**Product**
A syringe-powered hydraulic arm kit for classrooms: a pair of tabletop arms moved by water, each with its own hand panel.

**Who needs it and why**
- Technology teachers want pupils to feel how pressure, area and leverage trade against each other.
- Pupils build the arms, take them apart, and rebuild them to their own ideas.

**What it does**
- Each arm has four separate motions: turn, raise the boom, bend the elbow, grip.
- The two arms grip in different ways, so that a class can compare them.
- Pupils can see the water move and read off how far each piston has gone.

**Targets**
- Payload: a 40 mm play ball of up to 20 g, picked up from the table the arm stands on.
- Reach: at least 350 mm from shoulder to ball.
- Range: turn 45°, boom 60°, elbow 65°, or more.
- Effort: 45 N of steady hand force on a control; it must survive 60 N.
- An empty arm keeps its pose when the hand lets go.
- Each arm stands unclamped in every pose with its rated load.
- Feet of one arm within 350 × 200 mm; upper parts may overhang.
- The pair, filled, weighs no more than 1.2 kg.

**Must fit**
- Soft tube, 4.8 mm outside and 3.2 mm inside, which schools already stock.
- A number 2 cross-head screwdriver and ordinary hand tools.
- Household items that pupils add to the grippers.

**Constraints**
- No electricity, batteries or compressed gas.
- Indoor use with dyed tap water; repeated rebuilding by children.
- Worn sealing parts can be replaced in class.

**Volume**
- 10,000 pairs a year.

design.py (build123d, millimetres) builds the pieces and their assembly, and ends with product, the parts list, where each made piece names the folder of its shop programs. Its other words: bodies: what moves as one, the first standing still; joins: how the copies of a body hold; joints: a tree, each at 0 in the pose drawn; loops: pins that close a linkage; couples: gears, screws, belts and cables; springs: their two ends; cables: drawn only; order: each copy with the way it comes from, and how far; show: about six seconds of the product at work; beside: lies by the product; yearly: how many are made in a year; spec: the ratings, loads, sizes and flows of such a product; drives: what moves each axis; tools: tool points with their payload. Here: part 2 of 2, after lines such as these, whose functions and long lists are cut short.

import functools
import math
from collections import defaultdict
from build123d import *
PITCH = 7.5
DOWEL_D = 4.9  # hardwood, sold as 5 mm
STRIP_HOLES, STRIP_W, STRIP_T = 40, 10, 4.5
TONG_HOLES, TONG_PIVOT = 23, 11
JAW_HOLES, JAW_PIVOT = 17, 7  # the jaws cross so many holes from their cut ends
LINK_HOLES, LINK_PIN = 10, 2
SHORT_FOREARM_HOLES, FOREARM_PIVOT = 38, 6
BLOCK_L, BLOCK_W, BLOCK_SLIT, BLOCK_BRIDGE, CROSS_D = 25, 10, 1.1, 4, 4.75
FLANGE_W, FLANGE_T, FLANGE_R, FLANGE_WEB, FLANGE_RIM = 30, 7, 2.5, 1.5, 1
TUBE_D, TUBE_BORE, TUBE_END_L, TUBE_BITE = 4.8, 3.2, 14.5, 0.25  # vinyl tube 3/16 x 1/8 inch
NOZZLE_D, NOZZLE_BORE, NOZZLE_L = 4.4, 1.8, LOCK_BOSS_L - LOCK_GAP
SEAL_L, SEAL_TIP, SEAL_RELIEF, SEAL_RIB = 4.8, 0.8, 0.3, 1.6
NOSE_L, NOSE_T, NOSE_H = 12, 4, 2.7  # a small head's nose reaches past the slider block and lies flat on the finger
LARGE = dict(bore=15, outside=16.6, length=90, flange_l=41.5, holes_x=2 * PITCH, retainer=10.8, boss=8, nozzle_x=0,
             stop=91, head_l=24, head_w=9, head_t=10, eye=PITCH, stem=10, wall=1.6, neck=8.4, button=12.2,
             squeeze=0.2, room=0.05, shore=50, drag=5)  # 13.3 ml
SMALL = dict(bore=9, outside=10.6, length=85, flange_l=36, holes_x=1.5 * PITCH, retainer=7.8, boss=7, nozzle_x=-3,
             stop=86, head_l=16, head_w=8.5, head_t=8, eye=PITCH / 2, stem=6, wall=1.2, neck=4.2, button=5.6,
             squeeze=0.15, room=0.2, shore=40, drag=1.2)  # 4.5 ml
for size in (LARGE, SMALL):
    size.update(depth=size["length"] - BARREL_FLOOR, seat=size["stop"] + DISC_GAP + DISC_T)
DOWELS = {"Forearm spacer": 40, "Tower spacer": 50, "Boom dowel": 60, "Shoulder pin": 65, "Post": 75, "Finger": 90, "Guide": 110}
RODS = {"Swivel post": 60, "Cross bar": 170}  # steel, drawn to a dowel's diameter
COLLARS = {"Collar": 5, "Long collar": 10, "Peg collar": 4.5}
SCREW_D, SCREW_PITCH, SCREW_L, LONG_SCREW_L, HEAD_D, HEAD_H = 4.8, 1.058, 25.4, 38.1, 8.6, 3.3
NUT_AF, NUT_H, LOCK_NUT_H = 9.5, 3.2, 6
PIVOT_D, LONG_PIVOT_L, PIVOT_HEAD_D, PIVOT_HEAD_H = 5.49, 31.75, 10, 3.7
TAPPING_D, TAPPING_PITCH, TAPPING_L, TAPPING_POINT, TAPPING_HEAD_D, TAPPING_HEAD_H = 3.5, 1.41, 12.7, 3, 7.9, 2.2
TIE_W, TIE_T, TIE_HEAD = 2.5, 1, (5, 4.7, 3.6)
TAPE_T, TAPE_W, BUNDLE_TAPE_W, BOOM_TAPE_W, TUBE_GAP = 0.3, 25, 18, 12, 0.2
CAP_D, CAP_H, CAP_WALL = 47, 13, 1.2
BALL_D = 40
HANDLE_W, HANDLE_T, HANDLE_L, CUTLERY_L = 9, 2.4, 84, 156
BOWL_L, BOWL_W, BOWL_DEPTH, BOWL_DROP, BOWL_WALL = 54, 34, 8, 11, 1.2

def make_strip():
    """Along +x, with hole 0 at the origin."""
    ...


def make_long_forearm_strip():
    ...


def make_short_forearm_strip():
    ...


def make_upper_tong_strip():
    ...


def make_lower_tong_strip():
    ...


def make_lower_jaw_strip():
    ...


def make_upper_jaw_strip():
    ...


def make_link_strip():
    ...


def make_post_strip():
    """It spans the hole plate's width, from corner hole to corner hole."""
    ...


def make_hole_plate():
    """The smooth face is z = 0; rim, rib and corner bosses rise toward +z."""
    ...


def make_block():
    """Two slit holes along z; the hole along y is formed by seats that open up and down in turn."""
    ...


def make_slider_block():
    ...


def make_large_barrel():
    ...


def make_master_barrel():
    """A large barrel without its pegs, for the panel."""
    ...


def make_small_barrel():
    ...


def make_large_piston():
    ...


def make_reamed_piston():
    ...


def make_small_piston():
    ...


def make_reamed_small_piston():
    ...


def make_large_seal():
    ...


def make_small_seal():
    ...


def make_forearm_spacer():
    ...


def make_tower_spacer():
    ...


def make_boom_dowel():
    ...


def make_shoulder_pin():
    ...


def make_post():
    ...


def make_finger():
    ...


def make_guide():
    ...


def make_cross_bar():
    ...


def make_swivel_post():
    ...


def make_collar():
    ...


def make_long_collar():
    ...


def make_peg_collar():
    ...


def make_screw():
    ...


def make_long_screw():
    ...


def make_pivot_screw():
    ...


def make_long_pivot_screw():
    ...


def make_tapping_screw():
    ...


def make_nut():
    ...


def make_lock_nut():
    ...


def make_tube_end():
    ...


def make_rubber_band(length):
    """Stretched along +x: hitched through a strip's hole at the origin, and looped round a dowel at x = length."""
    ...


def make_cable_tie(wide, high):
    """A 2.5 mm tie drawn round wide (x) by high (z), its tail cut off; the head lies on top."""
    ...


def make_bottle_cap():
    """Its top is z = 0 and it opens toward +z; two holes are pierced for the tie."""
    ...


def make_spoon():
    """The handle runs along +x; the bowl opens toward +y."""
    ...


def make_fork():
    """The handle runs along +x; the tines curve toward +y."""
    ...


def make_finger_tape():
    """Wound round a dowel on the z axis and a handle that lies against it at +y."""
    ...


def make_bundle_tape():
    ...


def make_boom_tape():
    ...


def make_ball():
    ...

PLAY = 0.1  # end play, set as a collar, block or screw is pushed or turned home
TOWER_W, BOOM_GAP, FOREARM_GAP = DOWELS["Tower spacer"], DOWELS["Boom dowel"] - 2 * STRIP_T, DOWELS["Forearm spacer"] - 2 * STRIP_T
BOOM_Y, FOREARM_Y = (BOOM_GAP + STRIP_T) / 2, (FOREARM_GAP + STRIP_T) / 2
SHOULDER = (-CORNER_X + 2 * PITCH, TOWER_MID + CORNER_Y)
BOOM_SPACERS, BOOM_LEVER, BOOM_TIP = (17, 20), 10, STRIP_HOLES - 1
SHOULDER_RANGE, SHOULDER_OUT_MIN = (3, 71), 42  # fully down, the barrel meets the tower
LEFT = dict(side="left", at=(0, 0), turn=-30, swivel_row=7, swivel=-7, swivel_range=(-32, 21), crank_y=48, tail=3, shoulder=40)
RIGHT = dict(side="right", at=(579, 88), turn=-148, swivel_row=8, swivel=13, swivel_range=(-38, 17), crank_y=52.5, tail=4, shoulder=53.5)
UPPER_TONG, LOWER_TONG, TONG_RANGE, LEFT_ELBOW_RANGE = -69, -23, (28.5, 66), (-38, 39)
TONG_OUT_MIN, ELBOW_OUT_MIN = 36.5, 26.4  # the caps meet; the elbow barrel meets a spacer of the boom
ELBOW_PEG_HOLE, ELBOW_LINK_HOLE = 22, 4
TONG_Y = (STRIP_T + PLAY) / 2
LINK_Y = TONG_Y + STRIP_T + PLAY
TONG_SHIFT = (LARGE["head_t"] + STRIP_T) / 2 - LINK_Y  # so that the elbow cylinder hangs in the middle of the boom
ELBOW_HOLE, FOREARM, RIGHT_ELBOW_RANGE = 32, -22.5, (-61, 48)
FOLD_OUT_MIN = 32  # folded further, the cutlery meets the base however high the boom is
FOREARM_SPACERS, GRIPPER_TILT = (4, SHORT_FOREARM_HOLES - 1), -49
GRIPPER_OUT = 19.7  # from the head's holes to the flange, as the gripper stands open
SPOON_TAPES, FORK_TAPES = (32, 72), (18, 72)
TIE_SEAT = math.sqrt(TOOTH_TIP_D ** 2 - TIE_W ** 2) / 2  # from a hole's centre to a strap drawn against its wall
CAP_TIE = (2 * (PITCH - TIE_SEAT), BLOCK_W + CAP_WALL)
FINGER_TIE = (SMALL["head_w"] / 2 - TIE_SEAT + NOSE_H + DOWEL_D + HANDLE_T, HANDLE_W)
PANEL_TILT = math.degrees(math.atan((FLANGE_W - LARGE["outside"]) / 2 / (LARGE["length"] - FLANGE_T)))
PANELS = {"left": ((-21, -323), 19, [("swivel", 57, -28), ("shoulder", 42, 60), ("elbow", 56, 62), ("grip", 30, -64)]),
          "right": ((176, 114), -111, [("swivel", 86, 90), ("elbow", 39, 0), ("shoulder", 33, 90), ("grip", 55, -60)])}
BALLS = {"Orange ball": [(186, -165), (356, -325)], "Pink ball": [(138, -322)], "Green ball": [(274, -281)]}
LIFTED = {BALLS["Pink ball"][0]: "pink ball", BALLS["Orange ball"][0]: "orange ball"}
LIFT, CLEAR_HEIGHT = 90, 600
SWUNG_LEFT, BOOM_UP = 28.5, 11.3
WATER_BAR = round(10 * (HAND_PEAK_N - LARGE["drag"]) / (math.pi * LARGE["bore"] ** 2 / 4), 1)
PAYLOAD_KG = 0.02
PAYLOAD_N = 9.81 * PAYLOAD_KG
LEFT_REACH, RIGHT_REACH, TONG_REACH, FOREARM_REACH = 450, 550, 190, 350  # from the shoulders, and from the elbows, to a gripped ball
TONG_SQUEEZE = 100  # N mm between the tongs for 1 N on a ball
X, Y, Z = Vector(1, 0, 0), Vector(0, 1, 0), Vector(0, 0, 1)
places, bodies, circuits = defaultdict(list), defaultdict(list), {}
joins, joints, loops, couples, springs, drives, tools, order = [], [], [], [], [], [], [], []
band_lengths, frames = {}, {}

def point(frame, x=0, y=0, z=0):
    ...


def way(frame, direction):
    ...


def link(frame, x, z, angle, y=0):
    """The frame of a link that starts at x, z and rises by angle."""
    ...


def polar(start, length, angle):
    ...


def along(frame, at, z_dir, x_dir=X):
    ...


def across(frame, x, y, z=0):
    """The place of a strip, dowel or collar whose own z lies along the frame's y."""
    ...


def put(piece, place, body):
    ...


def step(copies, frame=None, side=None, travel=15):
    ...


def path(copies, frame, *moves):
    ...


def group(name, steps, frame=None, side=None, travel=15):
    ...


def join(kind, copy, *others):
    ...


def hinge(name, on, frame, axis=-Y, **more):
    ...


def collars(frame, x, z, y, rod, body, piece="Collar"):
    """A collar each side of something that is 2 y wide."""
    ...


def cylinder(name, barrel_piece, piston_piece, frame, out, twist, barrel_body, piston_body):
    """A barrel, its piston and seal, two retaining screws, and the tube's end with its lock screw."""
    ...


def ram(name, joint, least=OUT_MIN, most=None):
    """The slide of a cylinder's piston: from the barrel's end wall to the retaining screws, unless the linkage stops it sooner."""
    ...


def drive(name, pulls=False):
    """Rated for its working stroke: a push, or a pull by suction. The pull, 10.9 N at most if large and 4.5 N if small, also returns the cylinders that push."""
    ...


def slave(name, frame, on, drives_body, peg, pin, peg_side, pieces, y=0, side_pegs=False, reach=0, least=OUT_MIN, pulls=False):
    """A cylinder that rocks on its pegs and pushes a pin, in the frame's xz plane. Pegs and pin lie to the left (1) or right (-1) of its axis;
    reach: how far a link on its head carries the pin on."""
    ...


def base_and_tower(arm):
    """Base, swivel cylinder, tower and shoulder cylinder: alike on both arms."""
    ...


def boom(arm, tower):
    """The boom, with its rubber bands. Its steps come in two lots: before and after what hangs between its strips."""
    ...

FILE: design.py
def scissor_arm(arm):
    tower, steps = base_and_tower(arm)
    strips, before, after = boom(arm, tower)
    tip = polar(SHOULDER, (BOOM_TIP - arm["tail"]) * PITCH, arm["shoulder"])
    axle = put("Boom dowel", across(tower, tip[0], 0, tip[1]), "left shoulder")
    join("press", axle, *strips)
    plane = tower * Pos(0, TONG_SHIFT)
    rings = collars(plane, *tip, TONG_Y + STRIP_T / 2 + PLAY, axle, "left shoulder", "Long collar")

    # Lazy tongs: the upper tong and the lower jaw lie in the near layer, the others in the far one
    half, short, pad_x = TONG_PIVOT * PITCH, JAW_PIVOT * PITCH, (JAW_HOLES - 1) * PITCH
    upper, lower = [link(plane, *tip, angle) * Pos(-half, 0) for angle in (UPPER_TONG, LOWER_TONG)]
    tongs = [put("Upper tong strip", across(upper, 0, -TONG_Y), "left grip"), put("Lower tong strip", across(lower, 0, TONG_Y), "left elbow")]
    hinge("left elbow", "left shoulder", lower * Pos(half, TONG_Y), range=list(LEFT_ELBOW_RANGE))
    hinge("left grip", "left elbow", upper * Pos(half, -TONG_Y), Y, range=[a - (LOWER_TONG - UPPER_TONG) for a in TONG_RANGE])
    middle = (UPPER_TONG + LOWER_TONG) / 2
    spread = math.degrees(math.asin(half * math.sin(math.radians(LOWER_TONG - middle)) / short))
    low_jaw, high_jaw = link(plane, *polar(tip, half, LOWER_TONG), middle - spread), link(plane, *polar(tip, half, UPPER_TONG), middle + spread)
    jaws = [put("Lower jaw strip", along(low_jaw, (pad_x, -TONG_Y, 0), Y, -X), "left lower jaw"),
            put("Upper jaw strip", along(high_jaw, (pad_x, TONG_Y, 0), Y, -X), "left upper jaw")]
    hinge("left lower jaw", "left elbow", low_jaw)
    hinge("left upper jaw", "left grip", high_jaw)
    loops.append({"between": ["left lower jaw", "left upper jaw"], "at": point(low_jaw, short), "axis": way(tower, Y)})
    far = TONG_Y + STRIP_T / 2  # each pivot screw is fast in the thread it cuts in the near strip; the far one is reamed, and turns freely under its head
    pivots = [put("Pivot screw", across(frame, x, far + PLAY), body)
              for frame, x, body in ((low_jaw, 0, "left lower jaw"), (high_jaw, 0, "left grip"), (low_jaw, short, "left lower jaw"))]
    pads = []
    for frame, jaw, s, body in ((low_jaw, jaws[0], 1, "left lower jaw"), (high_jaw, jaws[1], -1, "left upper jaw")):
        seat = frame * Pos(pad_x, s * (STRIP_T / 2 - TONG_Y + BLOCK_W / 2))
        block, cap = put("Block", seat, body), put("Bottle cap", along(seat, (0, 0, s * BLOCK_W / 2), s * Z), body)
        tie = put("Cap tie", along(seat, (0, 0, s * CAP_WALL / 2), -s * Z), body)
        bolt = put("Pivot screw", across(seat, 0, BLOCK_W / 2 + STRIP_T * (s < 0)), body)
        join("tie", tie, block, cap)
        pads.append([step(jaw), step(block, tower, s * Y), step(bolt, tower, Y, 30), step(cap, seat, s * Z), {"put": [tie], "in_place": "tied"}])
    tools.append({"on": cap, "at": point(seat, 0, 0, -BLOCK_W / 2 - CAP_H), "payload_kg": PAYLOAD_KG})

    # The tongs close, and the elbow lifts, as their pistons are drawn in
    small_y = STRIP_T / 2 - TONG_Y + FLANGE_W / 2 + 2 * PLAY
    grip = slave("left grip", plane, "left grip", "left elbow", polar(tip, -half, UPPER_TONG), polar(tip, -half, LOWER_TONG), 1,
                 ("Small barrel", "Reamed small piston"), small_y, side_pegs=True, least=TONG_OUT_MIN, pulls=True)
    join("snap", grip["barrel"], tongs[0])
    grip_pin = put("Long pivot screw", across(lower, 0, small_y + SMALL["head_t"] / 2 + PLAY), "left elbow")
    ring_y = small_y - (SMALL["head_t"] + COLLARS["Collar"]) / 2 - PLAY
    grip_ring = put("Collar", across(lower, 0, ring_y), "left elbow")  # keeps the piston in line
    join("press", grip_pin, grip_ring)

    link_l = (LINK_HOLES - 1 - LINK_PIN) * PITCH
    peg = polar(SHOULDER, (ELBOW_PEG_HOLE - arm["tail"]) * PITCH, arm["shoulder"])
    elbow = slave("left elbow", tower, "left shoulder", "left elbow", peg, polar(tip, ELBOW_LINK_HOLE * PITCH - half, LOWER_TONG), 1,
                  ("Large barrel", "Large piston"), reach=link_l, least=ELBOW_OUT_MIN, pulls=True)
    # Two collars fill the boom's width, so that neither peg can leave its strip
    peg_rings = collars(elbow["rocker"], 0, 0, LARGE["flange_l"] / 2, elbow["barrel"], "left elbow barrel", "Peg collar")
    # The link lies against the head's lugs, with pegs, screw and pin in one line
    rod = elbow["rocker"] * Pos(elbow["out"] + FLANGE_T / 2, TONG_SHIFT + LINK_Y)
    extension = put("Link strip", along(rod, ((LINK_HOLES - 1) * PITCH, 0, 0), Y, -X), "left elbow ram")
    rod_screw = put("Pivot screw", across(rod, 0, STRIP_T / 2), "left elbow ram")
    link_pin = put("Pivot screw", across(rod, link_l, STRIP_T / 2 + PLAY), "left elbow")

    elbow_steps = [*elbow["steps"], step(peg_rings[0], tower, -Y), step(peg_rings[1], tower, Y), step(extension, tower, Y), step(rod_screw, tower, Y, 30)]
    tong_steps = [step(tongs[0]), step(tongs[1], tower, Y), *group("lower jaw", pads[0], tower, -Y, 40), step(pivots[0], tower, Y, 30),
                  *group("upper jaw", pads[1], tower, Y, 40), step(pivots[1:], tower, Y, 30),
                  step(grip_ring, tower, Y), *group("left grip cylinder", grip["steps"], tower, Y), step(grip_pin, tower, Y, 45),
                  *group("left elbow cylinder", elbow_steps, tower, Y, 40),
                  step(link_pin, tower, Y, 30)]
    return [*steps, *before, step(axle, tower, Y), step(rings[0], tower, Y, 50),
            *group("tongs", tong_steps, tower, Y, 70), step(rings[1], tower, Y, 30), *after]


def slider_arm(arm):
    tower, steps = base_and_tower(arm)
    strips, before, after = boom(arm, tower)
    joint, tip = [polar(SHOULDER, (hole - arm["tail"]) * PITCH, arm["shoulder"]) for hole in (ELBOW_HOLE, BOOM_TIP)]
    axle, pin = [put("Boom dowel", across(tower, x, 0, z), "right shoulder") for x, z in (joint, tip)]
    for rod in (axle, pin):
        join("press", rod, *strips)
    rings = collars(tower, *joint, FOREARM_Y + STRIP_T / 2 + 2 * PLAY, axle, "right shoulder")
    pin_rings = collars(tower, *tip, LARGE["head_t"] / 2 + 2 * PLAY, pin, "right shoulder")

    forearm = frames["right elbow"] = link(tower, *joint, FOREARM) * Pos(-FOREARM_PIVOT * PITCH, 0)
    sides = [put(piece, across(forearm, 0, s * FOREARM_Y), "right elbow") for piece, s in (("Long forearm strip", -1), ("Short forearm strip", 1))]
    spacers = [put("Forearm spacer", across(forearm, k * PITCH, 0), "right elbow") for k in FOREARM_SPACERS]
    for rod in spacers:
        join("press", rod, *sides)
    hinge("right elbow", "right shoulder", link(tower, *joint, 0), range=list(RIGHT_ELBOW_RANGE))
    elbow = slave("right elbow", tower, "right elbow", "right shoulder", polar(joint, -FOREARM_PIVOT * PITCH, FOREARM), tip, -1,
                  ("Large barrel", "Reamed piston"), side_pegs=True, least=FOLD_OUT_MIN)

    # The gripper's frame lies between the guides, with x along the fingers
    hand = link(forearm, BOOM_TIP * PITCH, 0, GRIPPER_TILT) * Pos(-2 * SMALL["holes_x"], 0, PITCH)
    back = -FOREARM_GAP / 2
    grip = cylinder("right grip", "Small barrel", "Small piston", along(hand, (SMALL["holes_x"], back + FLANGE_T, 0), -Y), GRIPPER_OUT, 0, "right elbow", "right grip")
    bolt = put("Screw", across(forearm, BOOM_TIP * PITCH, back + FLANGE_T), "right elbow")
    bolt_nut = put("Nut", along(forearm, (BOOM_TIP * PITCH, back - STRIP_T, 0), -Y), "right elbow")
    guides = [put("Guide", across(hand, 0, back + DOWELS["Guide"] / 2, z), "right elbow") for z in (-PITCH, PITCH)]
    eye_y = back + FLANGE_T + GRIPPER_OUT
    moving_y, fixed_y = eye_y + (SMALL["head_w"] + DOWEL_D) / 2 + NOSE_H, back + DOWELS["Guide"] - BLOCK_W / 2
    ram("right grip", "right grip", most=GRIPPER_OUT + fixed_y - moving_y - DOWEL_D - 2 * HANDLE_T - TIE_T - TAPE_T)
    drive("right grip")
    fingers = []
    for y, s, piece, tool, tapes, body in ((moving_y, 1, "Slider block", "Spoon", SPOON_TAPES, "right grip"),
                                           (fixed_y, -1, "Block", "Fork", FORK_TAPES, "right elbow")):
        block = put(piece, along(hand, (0, y, 0), Y, Z), body)
        finger = put("Finger", along(hand, ((DOWELS["Finger"] - BLOCK_W) / 2, y, 0), X, Z), body)
        cutlery = put(tool, along(hand, (BLOCK_W / 2 + 1, y + s * (DOWEL_D + HANDLE_T) / 2, 0), s * Z), body)
        wraps = [put("Finger tape", along(hand, (x, y, 0), X, -s * Z), body) for x in tapes]
        join("press", finger, block)
        for wrap in wraps:
            join("glue", wrap, finger, cutlery)
        fingers.append([step(block), step(finger, hand, X), step(cutlery, hand, s * Y), {"put": wraps, "in_place": "wound"}])
        if s > 0:
            # A tie through each eye draws the finger flat on the piston's nose. The piston thus carries the ball's moment in its long, greased bore,
            # and the slider only steadies it
            ties = [put("Finger tie", along(hand, (SMALL["holes_x"] + k * SMALL["eye"], eye_y + TIE_SEAT + FINGER_TIE[0] / 2, 0), k * Z, -Y), body) for k in (1, -1)]
            for tie in ties:
                join("tie", tie, grip["piston"], cutlery)
            tools.append({"on": cutlery, "at": point(hand, CUTLERY_L - BOWL_L / 2, y), "payload_kg": PAYLOAD_KG})
    for guide in guides:
        join("press", guide, grip["barrel"], block)

    gripper = [*grip["steps"], step(guides, hand, Y), *group("moving finger", fingers[0], hand, Y, 90), {"put": ties, "in_place": "tied"}]
    arm_steps = [step(sides[0]), step(spacers, tower, Y), *group("right elbow cylinder", elbow["steps"], tower, Y), step(sides[1], tower, Y)]
    return [*steps, *before, step([axle, pin], tower, Y), step([rings[0], pin_rings[0]], tower, Y, 60), *group("forearm", arm_steps, tower, Y, 60),
            step([rings[1], pin_rings[1]], tower, Y, 30), *after, *group("gripper", gripper, forearm, Z, 40), step(bolt, tower, Y, 26), step(bolt_nut, tower, -Y),
            *group("fixed finger", fingers[1], hand, Y)]


def panel(side):
    """Four masters bolted flange over flange; the row lies on its rear flanges and on their barrels' ends."""
    at, turn, masters = PANELS[side]
    row = Pos(*at) * Rot(0, 0, turn) * Pos(0, 2 * FLANGE_T) * Rot(-PANEL_TILT, 0, 0) * Pos(0, -2 * FLANGE_T, FLANGE_W / 2)
    spacing, units = 2 * LARGE["holes_x"], []
    for k, (axis, out, twist) in enumerate(masters):
        name, driven = f"{side} {axis} master", circuits[f"{side} {axis}"]
        place = along(row, ((k - 1.5) * spacing, FLANGE_T * (k % 2), 0), Y, X if k < 2 else -X)
        units.append(cylinder(name, "Master barrel", "Large piston", place, out, twist, "table", name))
        ram(name, name)
        ratio, slide = (driven["size"]["bore"] / LARGE["bore"]) ** 2, driven["slide"]
        couples.append({"follows": name, "drive": slide["name"], "ratio": -ratio, "cable": True})
        slide["range"][0] = max(slide["range"][0], (out - LARGE["stop"]) / ratio)  # a slave also stops when its master is right out
    spots = [(x * spacing, z) for x in (-1, 0, 1) for z in (-PITCH, PITCH)]
    screws = [put("Screw", along(row, (x, 0, z), -Y), "table") for x, z in spots]
    nuts = [put("Nut", across(row, x, 2 * FLANGE_T, z), "table") for x, z in spots]
    steps = []
    for k in (0, 2, 1, 3):  # the rear masters are lowered behind the front ones, and drawn forward
        build, fit = group(f"{side} master {k + 1}", units[k]["steps"], row if k else None, Z, 40)
        steps += [build, path(fit["put"], row, FLANGE_T * Y, 40 * Z) if k % 2 else fit]
    return group(f"{side} panel", [*steps, path(screws[::2], row, -SCREW_L * Y, -FLANGE_W * Z), path(screws[1::2], row, -SCREW_L * Y, FLANGE_W * Z),
                                   step(nuts, row, Y)], row, Z, 40)


order += scissor_arm(LEFT)
order += group("slider arm", slider_arm(RIGHT), Pos(), X, 100)
order += panel("left") + panel("right")

# The arms stand within reach of each other: the right one draws back before the left one swings toward it
circuits["left swivel"]["slide"]["after"] = {"right shoulder ram": BOOM_UP, "right elbow ram": -18}
circuits["right elbow"]["slide"]["after"] = {"right shoulder ram": BOOM_UP}  # the forearm folds clear of the table only under a raised boom

balls = []
for piece, spots in BALLS.items():
    for x, y in spots:
        body = LIFTED.get((x, y), "table")
        balls.append(put(piece, Pos(x, y, BALL_D / 2), body))
        if body != "table":
            joints.append({"name": body, "type": "slide", "on": "table", "moves": body, "at": [x, y, BALL_D / 2], "axis": [0, 0, 1],
                           "range": [0, CLEAR_HEIGHT], "loose": True})
            if piece == "Orange ball":
                joints[-1]["after"] = {"left swivel ram": SWUNG_LEFT}
order.append(step(balls, Pos(), Z))

# There are no electrics. Each axis is one closed water circuit: a master on the panel, a vinyl tube, and a slave on the arm.
DYES = {"blue": "#0f6ec8", "yellow": "#e0cf1c", "red": "#e82430", "green": "#08b858"}
LEAD_OUT = 1.5  # a tube runs straight so far past its end piece
TAPE_HOLES = {"left": 35, "right": 37}
cables = []


def stations(body, frame, *spots):
    return [(body, Vector(point(frame, *spot)), None) for spot in spots]


def bundle(tape, at, heading, rise=0):
    """The frames at both ends of a tape round four tubes, with x along them."""
    frame = Pos(at) * Rot(0, 0, heading) * Rot(0, -rise, 0)
    order.append({"put": [put(tape, along(frame, (0, 0, 0), X, Y), "table")], "in_place": "wound"})
    return [frame * Pos(x, 0) for x in (-BUNDLE_TAPE_W / 2, BUNDLE_TAPE_W / 2)]


def course(*spots):
    """Frames along a bundle, each from its middle, heading and rise."""
    return [Pos(x, y, z) * Rot(0, 0, heading) * Rot(0, -rise, 0) for x, y, z, heading, rise in spots]


def strand(route, left, up):
    half = (TUBE_D + TUBE_GAP / 2) / 2
    return [("table", Vector(point(frame, 0, left * half, up * half)), Vector(way(frame, X))) for frame in route]


def taped(side, tape, strip_copy, lean):
    """Tape that holds the grip tube on the outside of the boom's right strip."""
    body = f"{side} shoulder"
    seat = frames[body] * Pos(TAPE_HOLES[side] * PITCH, -BOOM_Y)
    wrap = put(tape, along(seat, (0, -(TUBE_D + TUBE_GAP) / 2, 0), X, Z), body)
    join("glue", wrap, strip_copy)
    order.append({"put": [wrap], "in_place": "wound"})
    run = link(seat, 0, 0, lean, -(STRIP_T + TUBE_D + TUBE_GAP) / 2)
    return [(body, Vector(point(run, x)), Vector(way(run, X))) for x in (-BOOM_TAPE_W / 2, BOOM_TAPE_W / 2)]


def circuit(name, dye, route):
    """The tube from master to slave, and the dyed water that stands in each barrel."""
    ends = []
    for unit, sense in ((circuits[f"{name} master"], 1), (circuits[name], -1)):
        frame, size = unit["frame"], unit["size"]
        x = size["nozzle_x"]
        heading = Vector(way(frame, sense * Z))
        crown = size["seat"] + SEAL_L + SEAL_TIP - unit["out"]
        ends.append([(unit["moves"], Vector(point(frame, x, 0, crown)), heading),
                     *[(unit["on"], Vector(point(frame, x, 0, size["length"] + TUBE_END_L + z)), heading) for z in (0, LEAD_OUT)]][::sense])
        cables.append({"d": size["bore"] - 1.8, "finish": f"{DYES[dye]} plastic", "through": [
            [unit["moves"], point(frame, 0, 0, crown), way(frame, Z)], [unit["on"], point(frame, 0, 0, size["depth"]), way(frame, Z)]]})
    line = [*ends[0], *route, *ends[1]]
    through = []
    for k, (body, at, heading) in enumerate(line):
        heading = heading or (at - line[k - 1][1]).normalized() + (line[k + 1][1] - at).normalized()
        through.append([body, [round(v, 2) for v in at], [round(v, 4) for v in heading.normalized()]])
    cables.append({"d": TUBE_D, "finish": f"{DYES[dye]} rubber", "through": through[1:-1]})
    cables.append({"d": NOZZLE_BORE / 3, "finish": f"{DYES[dye]} plastic", "through": through})


base, tower = frames["left base"], frames["left swivel"]
route = [*course((-118, -96, 35, 130, 14)), *bundle("Bundle tape purple", (-163, -53, 45), 148),
         *course((-211, -32, 43, 170, -6), (-238, -42, 33, 228, -22), (-242, -68, 18, 295, -24), (-220, -81, 8, 5, -10), (-198, -62, 6, 62, 0)),
         *bundle("Bundle tape purple", (-154, 46, 14), 54, 10)]
circuit("left swivel", "blue", [*stations("table", Pos(), (-98, -160, 16)), *strand(route, 1, -1),
                                *stations("table", base, (-140, 30, 19), (-136, 100, 24), (-126, 158, 31), (-103, 170, 35))])
circuit("left shoulder", "yellow", [*stations("table", Pos(), (-86, -152, 21)), *strand(route, 1, 1), *stations("table", base, (-133, 20, 26), (-89, 23, 34)),
                                    *stations("left shoulder barrel", tower, (-57, 16, 29), (-29, 11, 27))])  # it passes beside the swivel's lock nut
circuit("left elbow", "red", [*stations("table", Pos(), (-72, -152, 22)), *strand(route, -1, 1), *stations("table", base, (-122, 4, 26), (-92, -22, 21)),
                              *stations("left swivel", tower, (-45, -52, 17), (-10, -62, 30), (36, -50, 82))])
circuit("left grip", "green", [*stations("table", Pos(), (-62, -146, 16)), *strand(route, -1, -1), *stations("table", base, (-124, -6, 20), (-92, -10, 44)),
                               *stations("left swivel", tower, (-52, -30, 64), (5, -46, 72), (70, -44, 116)),
                               *stations("left shoulder", tower, (134, -40, 215)), *taped("left", "Boom tape purple", "Strip-3", 18),
                               # the loop bellies outward, with slack for the open tongs and the lowered elbow
                               *stations("left grip barrel", tower, (224, -34, 406), (252, -22, 452), (252, -5, 482), (232, 11, 501))])

base, tower = frames["right base"], frames["right swivel"]
route = [*bundle("Bundle tape green", (372, 40, 6), 0), *course((425, 28, 16, -12, 6))]
circuit("right swivel", "green", [*stations("table", Pos(), (335, 62, 4)), *strand(route, 1, -1),
                                  *stations("table", base, (95, -34, 15), (10, -62, 17), (-62, -45, 20), (-100, 20, 20), (-128, 80, 21), (-124, 122, 30), (-109, 141, 35))])
circuit("right shoulder", "blue", [*strand(route, -1, -1), *stations("table", base, (100, -12, 16)),
                                   *stations("right swivel", tower, (42, -40, 34), (-15, -46, 44), (-72, -24, 34), (-75, 1, 31), (-46, 13, 32), (-11, 7, 21))])
circuit("right elbow", "yellow", [*strand(route, 1, 1), *stations("table", base, (100, -22, 20)),
                                  *stations("right swivel", tower, (44, -46, 40), (-10, -48, 56), (-62, -10, 42), (-104, 22, 36), (-126, 30, 84), (-107, 25, 176), (-64, 14, 278))])
circuit("right grip", "red", [*strand(route, -1, 1), *stations("table", base, (102, -10, 22)),
                              *stations("right swivel", tower, (50, -50, 46), (12, -47, 90), (8, -47, 190)), *taped("right", "Boom tape green", "Strip-7", 0),
                              *stations("right shoulder", frames["right shoulder"], (313, -48, -43)),  # the loop bellies outward, with slack for the folded elbow
                              *stations("right elbow", frames["right elbow"], (172, -149, 7), (210, -161, -2), (258, -145, 3))])

if __name__ == "__main__":
    def copies(piece, shape):
        return [place * shape for place in places[piece]]

    assembly = Compound(children=[
        *copies("Hole plate", make_hole_plate()),  # Hole plate
        *copies("Strip", make_strip()),  # Strip
        *copies("Long forearm strip", make_long_forearm_strip()),  # Long forearm strip
        *copies("Short forearm strip", make_short_forearm_strip()),  # Short forearm strip
        *copies("Upper tong strip", make_upper_tong_strip()),  # Upper tong strip
        *copies("Lower tong strip", make_lower_tong_strip()),  # Lower tong strip
        *copies("Lower jaw strip", make_lower_jaw_strip()),  # Lower jaw strip
        *copies("Upper jaw strip", make_upper_jaw_strip()),  # Upper jaw strip
        *copies("Link strip", make_link_strip()),  # Link strip
        *copies("Post strip", make_post_strip()),  # Post strip
        *copies("Block", make_block()),  # Block
        *copies("Slider block", make_slider_block()),  # Slider block
        *copies("Large barrel", make_large_barrel()),  # Large barrel
        *copies("Master barrel", make_master_barrel()),  # Master barrel
        *copies("Small barrel", make_small_barrel()),  # Small barrel
        *copies("Large piston", make_large_piston()),  # Large piston
        *copies("Reamed piston", make_reamed_piston()),  # Reamed piston
        *copies("Small piston", make_small_piston()),  # Small piston
        *copies("Reamed small piston", make_reamed_small_piston()),  # Reamed small piston
        *copies("Large seal", make_large_seal()),  # Large seal
        *copies("Small seal", make_small_seal()),  # Small seal
        *copies("Forearm spacer", make_forearm_spacer()),  # Forearm spacer
        *copies("Tower spacer", make_tower_spacer()),  # Tower spacer
        *copies("Boom dowel", make_boom_dowel()),  # Boom dowel
        *copies("Shoulder pin", make_shoulder_pin()),  # Shoulder pin
        *copies("Post", make_post()),  # Post
        *copies("Finger", make_finger()),  # Finger
        *copies("Guide", make_guide()),  # Guide
        *copies("Cross bar", make_cross_bar()),  # Cross bar
        *copies("Swivel post", make_swivel_post()),  # Swivel post
        *copies("Collar", make_collar()),  # Collar
        *copies("Long collar", make_long_collar()),  # Long collar
        *copies("Peg collar", make_peg_collar()),  # Peg collar
        *copies("Screw", make_screw()),  # Screw
        *copies("Long screw", make_long_screw()),  # Long screw
        *copies("Pivot screw", make_pivot_screw()),  # Pivot screw
        *copies("Long pivot screw", make_long_pivot_screw()),  # Long pivot screw
        *copies("Tapping screw", make_tapping_screw()),  # Tapping screw
        *copies("Nut", make_nut()),  # Nut
        *copies("Lock nut", make_lock_nut()),  # Lock nut
        *copies("Tube end", make_tube_end()),  # Tube end
        *copies("Rubber band left", make_rubber_band(band_lengths["left"])),  # Rubber band left
        *copies("Rubber band right", make_rubber_band(band_lengths["right"])),  # Rubber band right
        *copies("Cap tie", make_cable_tie(*CAP_TIE)),  # Cap tie
        *copies("Finger tie", make_cable_tie(*FINGER_TIE)),  # Finger tie
        *copies("Bottle cap", make_bottle_cap()),  # Bottle cap
        *copies("Spoon", make_spoon()),  # Spoon
        *copies("Fork", make_fork()),  # Fork
        *copies("Finger tape", make_finger_tape()),  # Finger tape
        *copies("Bundle tape purple", make_bundle_tape()),  # Bundle tape purple
        *copies("Bundle tape green", make_bundle_tape()),  # Bundle tape green
        *copies("Boom tape purple", make_boom_tape()),  # Boom tape purple
        *copies("Boom tape green", make_boom_tape()),  # Boom tape green
        *copies("Orange ball", make_ball()),  # Orange ball
        *copies("Pink ball", make_ball()),  # Pink ball
        *copies("Green ball", make_ball()),  # Green ball
    ])


def made(material, finish, *names):
    return {name: {"folder": name.lower().replace(" ", "_"), "material": material, "finish": finish} for name in names}


def bought(name, material, finish, **more):
    return {"bought": name, "material": material, "finish": finish, **more}


def thread(male, d, pitch, length):
    return [{"male": male, "d": d, "pitch": pitch, "from": [0, 0, 0], "to": [0, 0, length]}]


def pose(left, right, height=0):
    axes = ("swivel", "shoulder", "elbow", "grip")
    return {**{circuits[f"{side} {axis}"]["slide"]["name"]: value for side, values in (("left", left), ("right", right)) for axis, value in zip(axes, values)},
            **{ball: height for ball in LIFTED.values()}}


ABOVE = pose((SWUNG_LEFT, -9.8, -1.9, -5.1), (21.3, -17.8, 14.5, 8))
AROUND = pose((SWUNG_LEFT, -22.6, -10.2, -5.1), (21.3, -29.9, 16.9, 8))
GRIPPED = [pose((SWUNG_LEFT, *left, -21.7), (22.8, *right, 27.7), k * LIFT / 3) for k, (left, right) in enumerate((
    ((-23.2, -4.8), (-29.9, 16.9)), ((-18.8, -1.1), (-25.5, 15.9)), ((-14.6, 1.6), (-21.5, 15.1)), ((-10.5, 3.5), (-17.8, 14.5))))]
show = [{"move": ABOVE, "seconds": 1.1}, {"move": AROUND, "seconds": 0.7}, {"move": GRIPPED[0], "seconds": 0.5},
        *[{"move": GRIPPED[k], "seconds": 0.3, "steady": True} for k in (1, 2, 3, 2, 1, 0)],
        {"move": AROUND, "seconds": 0.4}, {"move": ABOVE, "seconds": 0.6}, {"move": pose((0, 0, 0, 0), (0, 0, 0, 0)), "seconds": 1.1}]

product = {
    "name": "Kit, two builds",
    "yearly": 10000,  # pairs: about 20,000 kits
    "pieces": {
        **made("ABS", "#242428 plastic", "Hole plate", "Strip", "Long forearm strip", "Short forearm strip", "Upper tong strip", "Lower tong strip",
               "Lower jaw strip", "Upper jaw strip", "Link strip", "Post strip", "Block", "Slider block"),
        **made("PP", "clear", "Large barrel", "Master barrel", "Small barrel"),
        **made("ABS", "#f5d416 plastic", "Large piston", "Reamed piston"),
        **made("ABS", "#e01a28 plastic", "Small piston", "Reamed small piston"),
        **made("rubber EPDM", "black rubber", "Large seal", "Small seal"),
        **made("maple", "maple", *DOWELS),
        **made("steel", "zinc steel", *RODS),
        **made("TPE", "#e8cf1c plastic", *COLLARS),
        **{name: bought(f"machine screw #{gauge}-24 x {length / 25.4:g} in, round head, number 2 cross recess", "steel", "zinc steel", threads=thread(True, d, pitch, -length))
           for name, gauge, d, length, pitch in (("Screw", 10, SCREW_D, SCREW_L, SCREW_PITCH), ("Long screw", 10, SCREW_D, LONG_SCREW_L, SCREW_PITCH),
                                                 ("Pivot screw", 12, PIVOT_D, SCREW_L, -SCREW_PITCH), ("Long pivot screw", 12, PIVOT_D, LONG_PIVOT_L, -SCREW_PITCH))},
        "Tapping screw": bought("tapping screw #6 x 0.5 in, truss head, cross recess", "steel", "zinc steel",
                                threads=thread(True, TAPPING_D, -TAPPING_PITCH, -TAPPING_L)),
        "Nut": bought("hexagon nut #10-24", "steel", "zinc steel", threads=thread(False, SCREW_D, SCREW_PITCH, NUT_H)),
        "Lock nut": bought("nylon-insert lock nut #10-24", "steel", "zinc steel", threads=thread(False, SCREW_D, SCREW_PITCH, LOCK_NUT_H)),
        "Tube end": bought("soft vinyl tube 3/16 x 1/8 in", "TPE", "clear", tube=TUBE_D),
        **{f"Rubber band {side}": bought("rubber band no. 16, 64 x 1.6 x 0.8", "rubber NR", "#d9a868 rubber", grams=0.2) for side in band_lengths},
        **{name: bought("cable tie 2.5 x 100, nylon, 80 N", "pa66", "#2fae6a plastic", grams=0.3, flexible=True) for name in ("Cap tie", "Finger tie")},
        "Bottle cap": bought("bottle cap 47 mm", "PP", "#f7650c plastic"),
        "Spoon": bought("picnic spoon", "PS", "#9fd416 plastic"),
        "Fork": bought("picnic fork", "PS", "#f7a312 plastic"),
        "Finger tape": bought("adhesive cloth tape", "fabric", "#43198a plastic", flexible=True),
        **{f"{use} tape {name}": bought("adhesive cloth tape", "fabric", f"{colour} plastic", flexible=True)
           for use in ("Bundle", "Boom") for name, colour in (("purple", "#43198a"), ("green", "#4fd030"))},
        **{name: bought("play ball 40 mm, hollow", "PP", f"{colour} plastic", grams=2.7, prop=True)
           for name, colour in (("Orange ball", "#f7930a"), ("Pink ball", "#f0528c"), ("Green ball", "#bfe070"))},
    },
    "bodies": bodies, "joins": joins, "joints": joints, "loops": loops, "couples": couples, "springs": springs,
    "drives": drives, "tools": tools, "cables": cables, "order": order,
    "beside": balls,
    "show": show,
    "spec": {
        "grams": 1130,  # nearer 1190 with every tube and barrel filled
        "loads": [{"in": circuits[name]["barrel"], "bar": WATER_BAR} for name in ("left shoulder master", "left shoulder", "left grip")],
        "flows": [{"of": "water", "bar": WATER_BAR, "bore": NOZZLE_BORE - 0.3,
                   **{mouth: point(unit["frame"], unit["size"]["nozzle_x"], 0, z)
                      for mouth, z in (("in", unit["size"]["depth"] - 1), ("out", unit["size"]["length"] + TUBE_END_L - 1))}}
                  for unit in (circuits["left shoulder master"], circuits["left grip"])],
        "work": [{"drive": f"{axis} ram", "by": "fluid", "out": axis, "travel": high - low, "newtons": round(torque),
                  "rated": next(unit["rated"] for unit in drives if unit["joint"] == f"{axis} ram")}
                 for axis, (low, high), torque in (("left shoulder", SHOULDER_RANGE, PAYLOAD_N * LEFT_REACH), ("right shoulder", SHOULDER_RANGE, PAYLOAD_N * RIGHT_REACH),
                                                   ("left elbow", LEFT_ELBOW_RANGE, PAYLOAD_N * TONG_REACH), ("right elbow", RIGHT_ELBOW_RANGE, PAYLOAD_N * FOREARM_REACH),
                                                   ("left grip", TONG_RANGE, TONG_SQUEEZE))],
    },
}
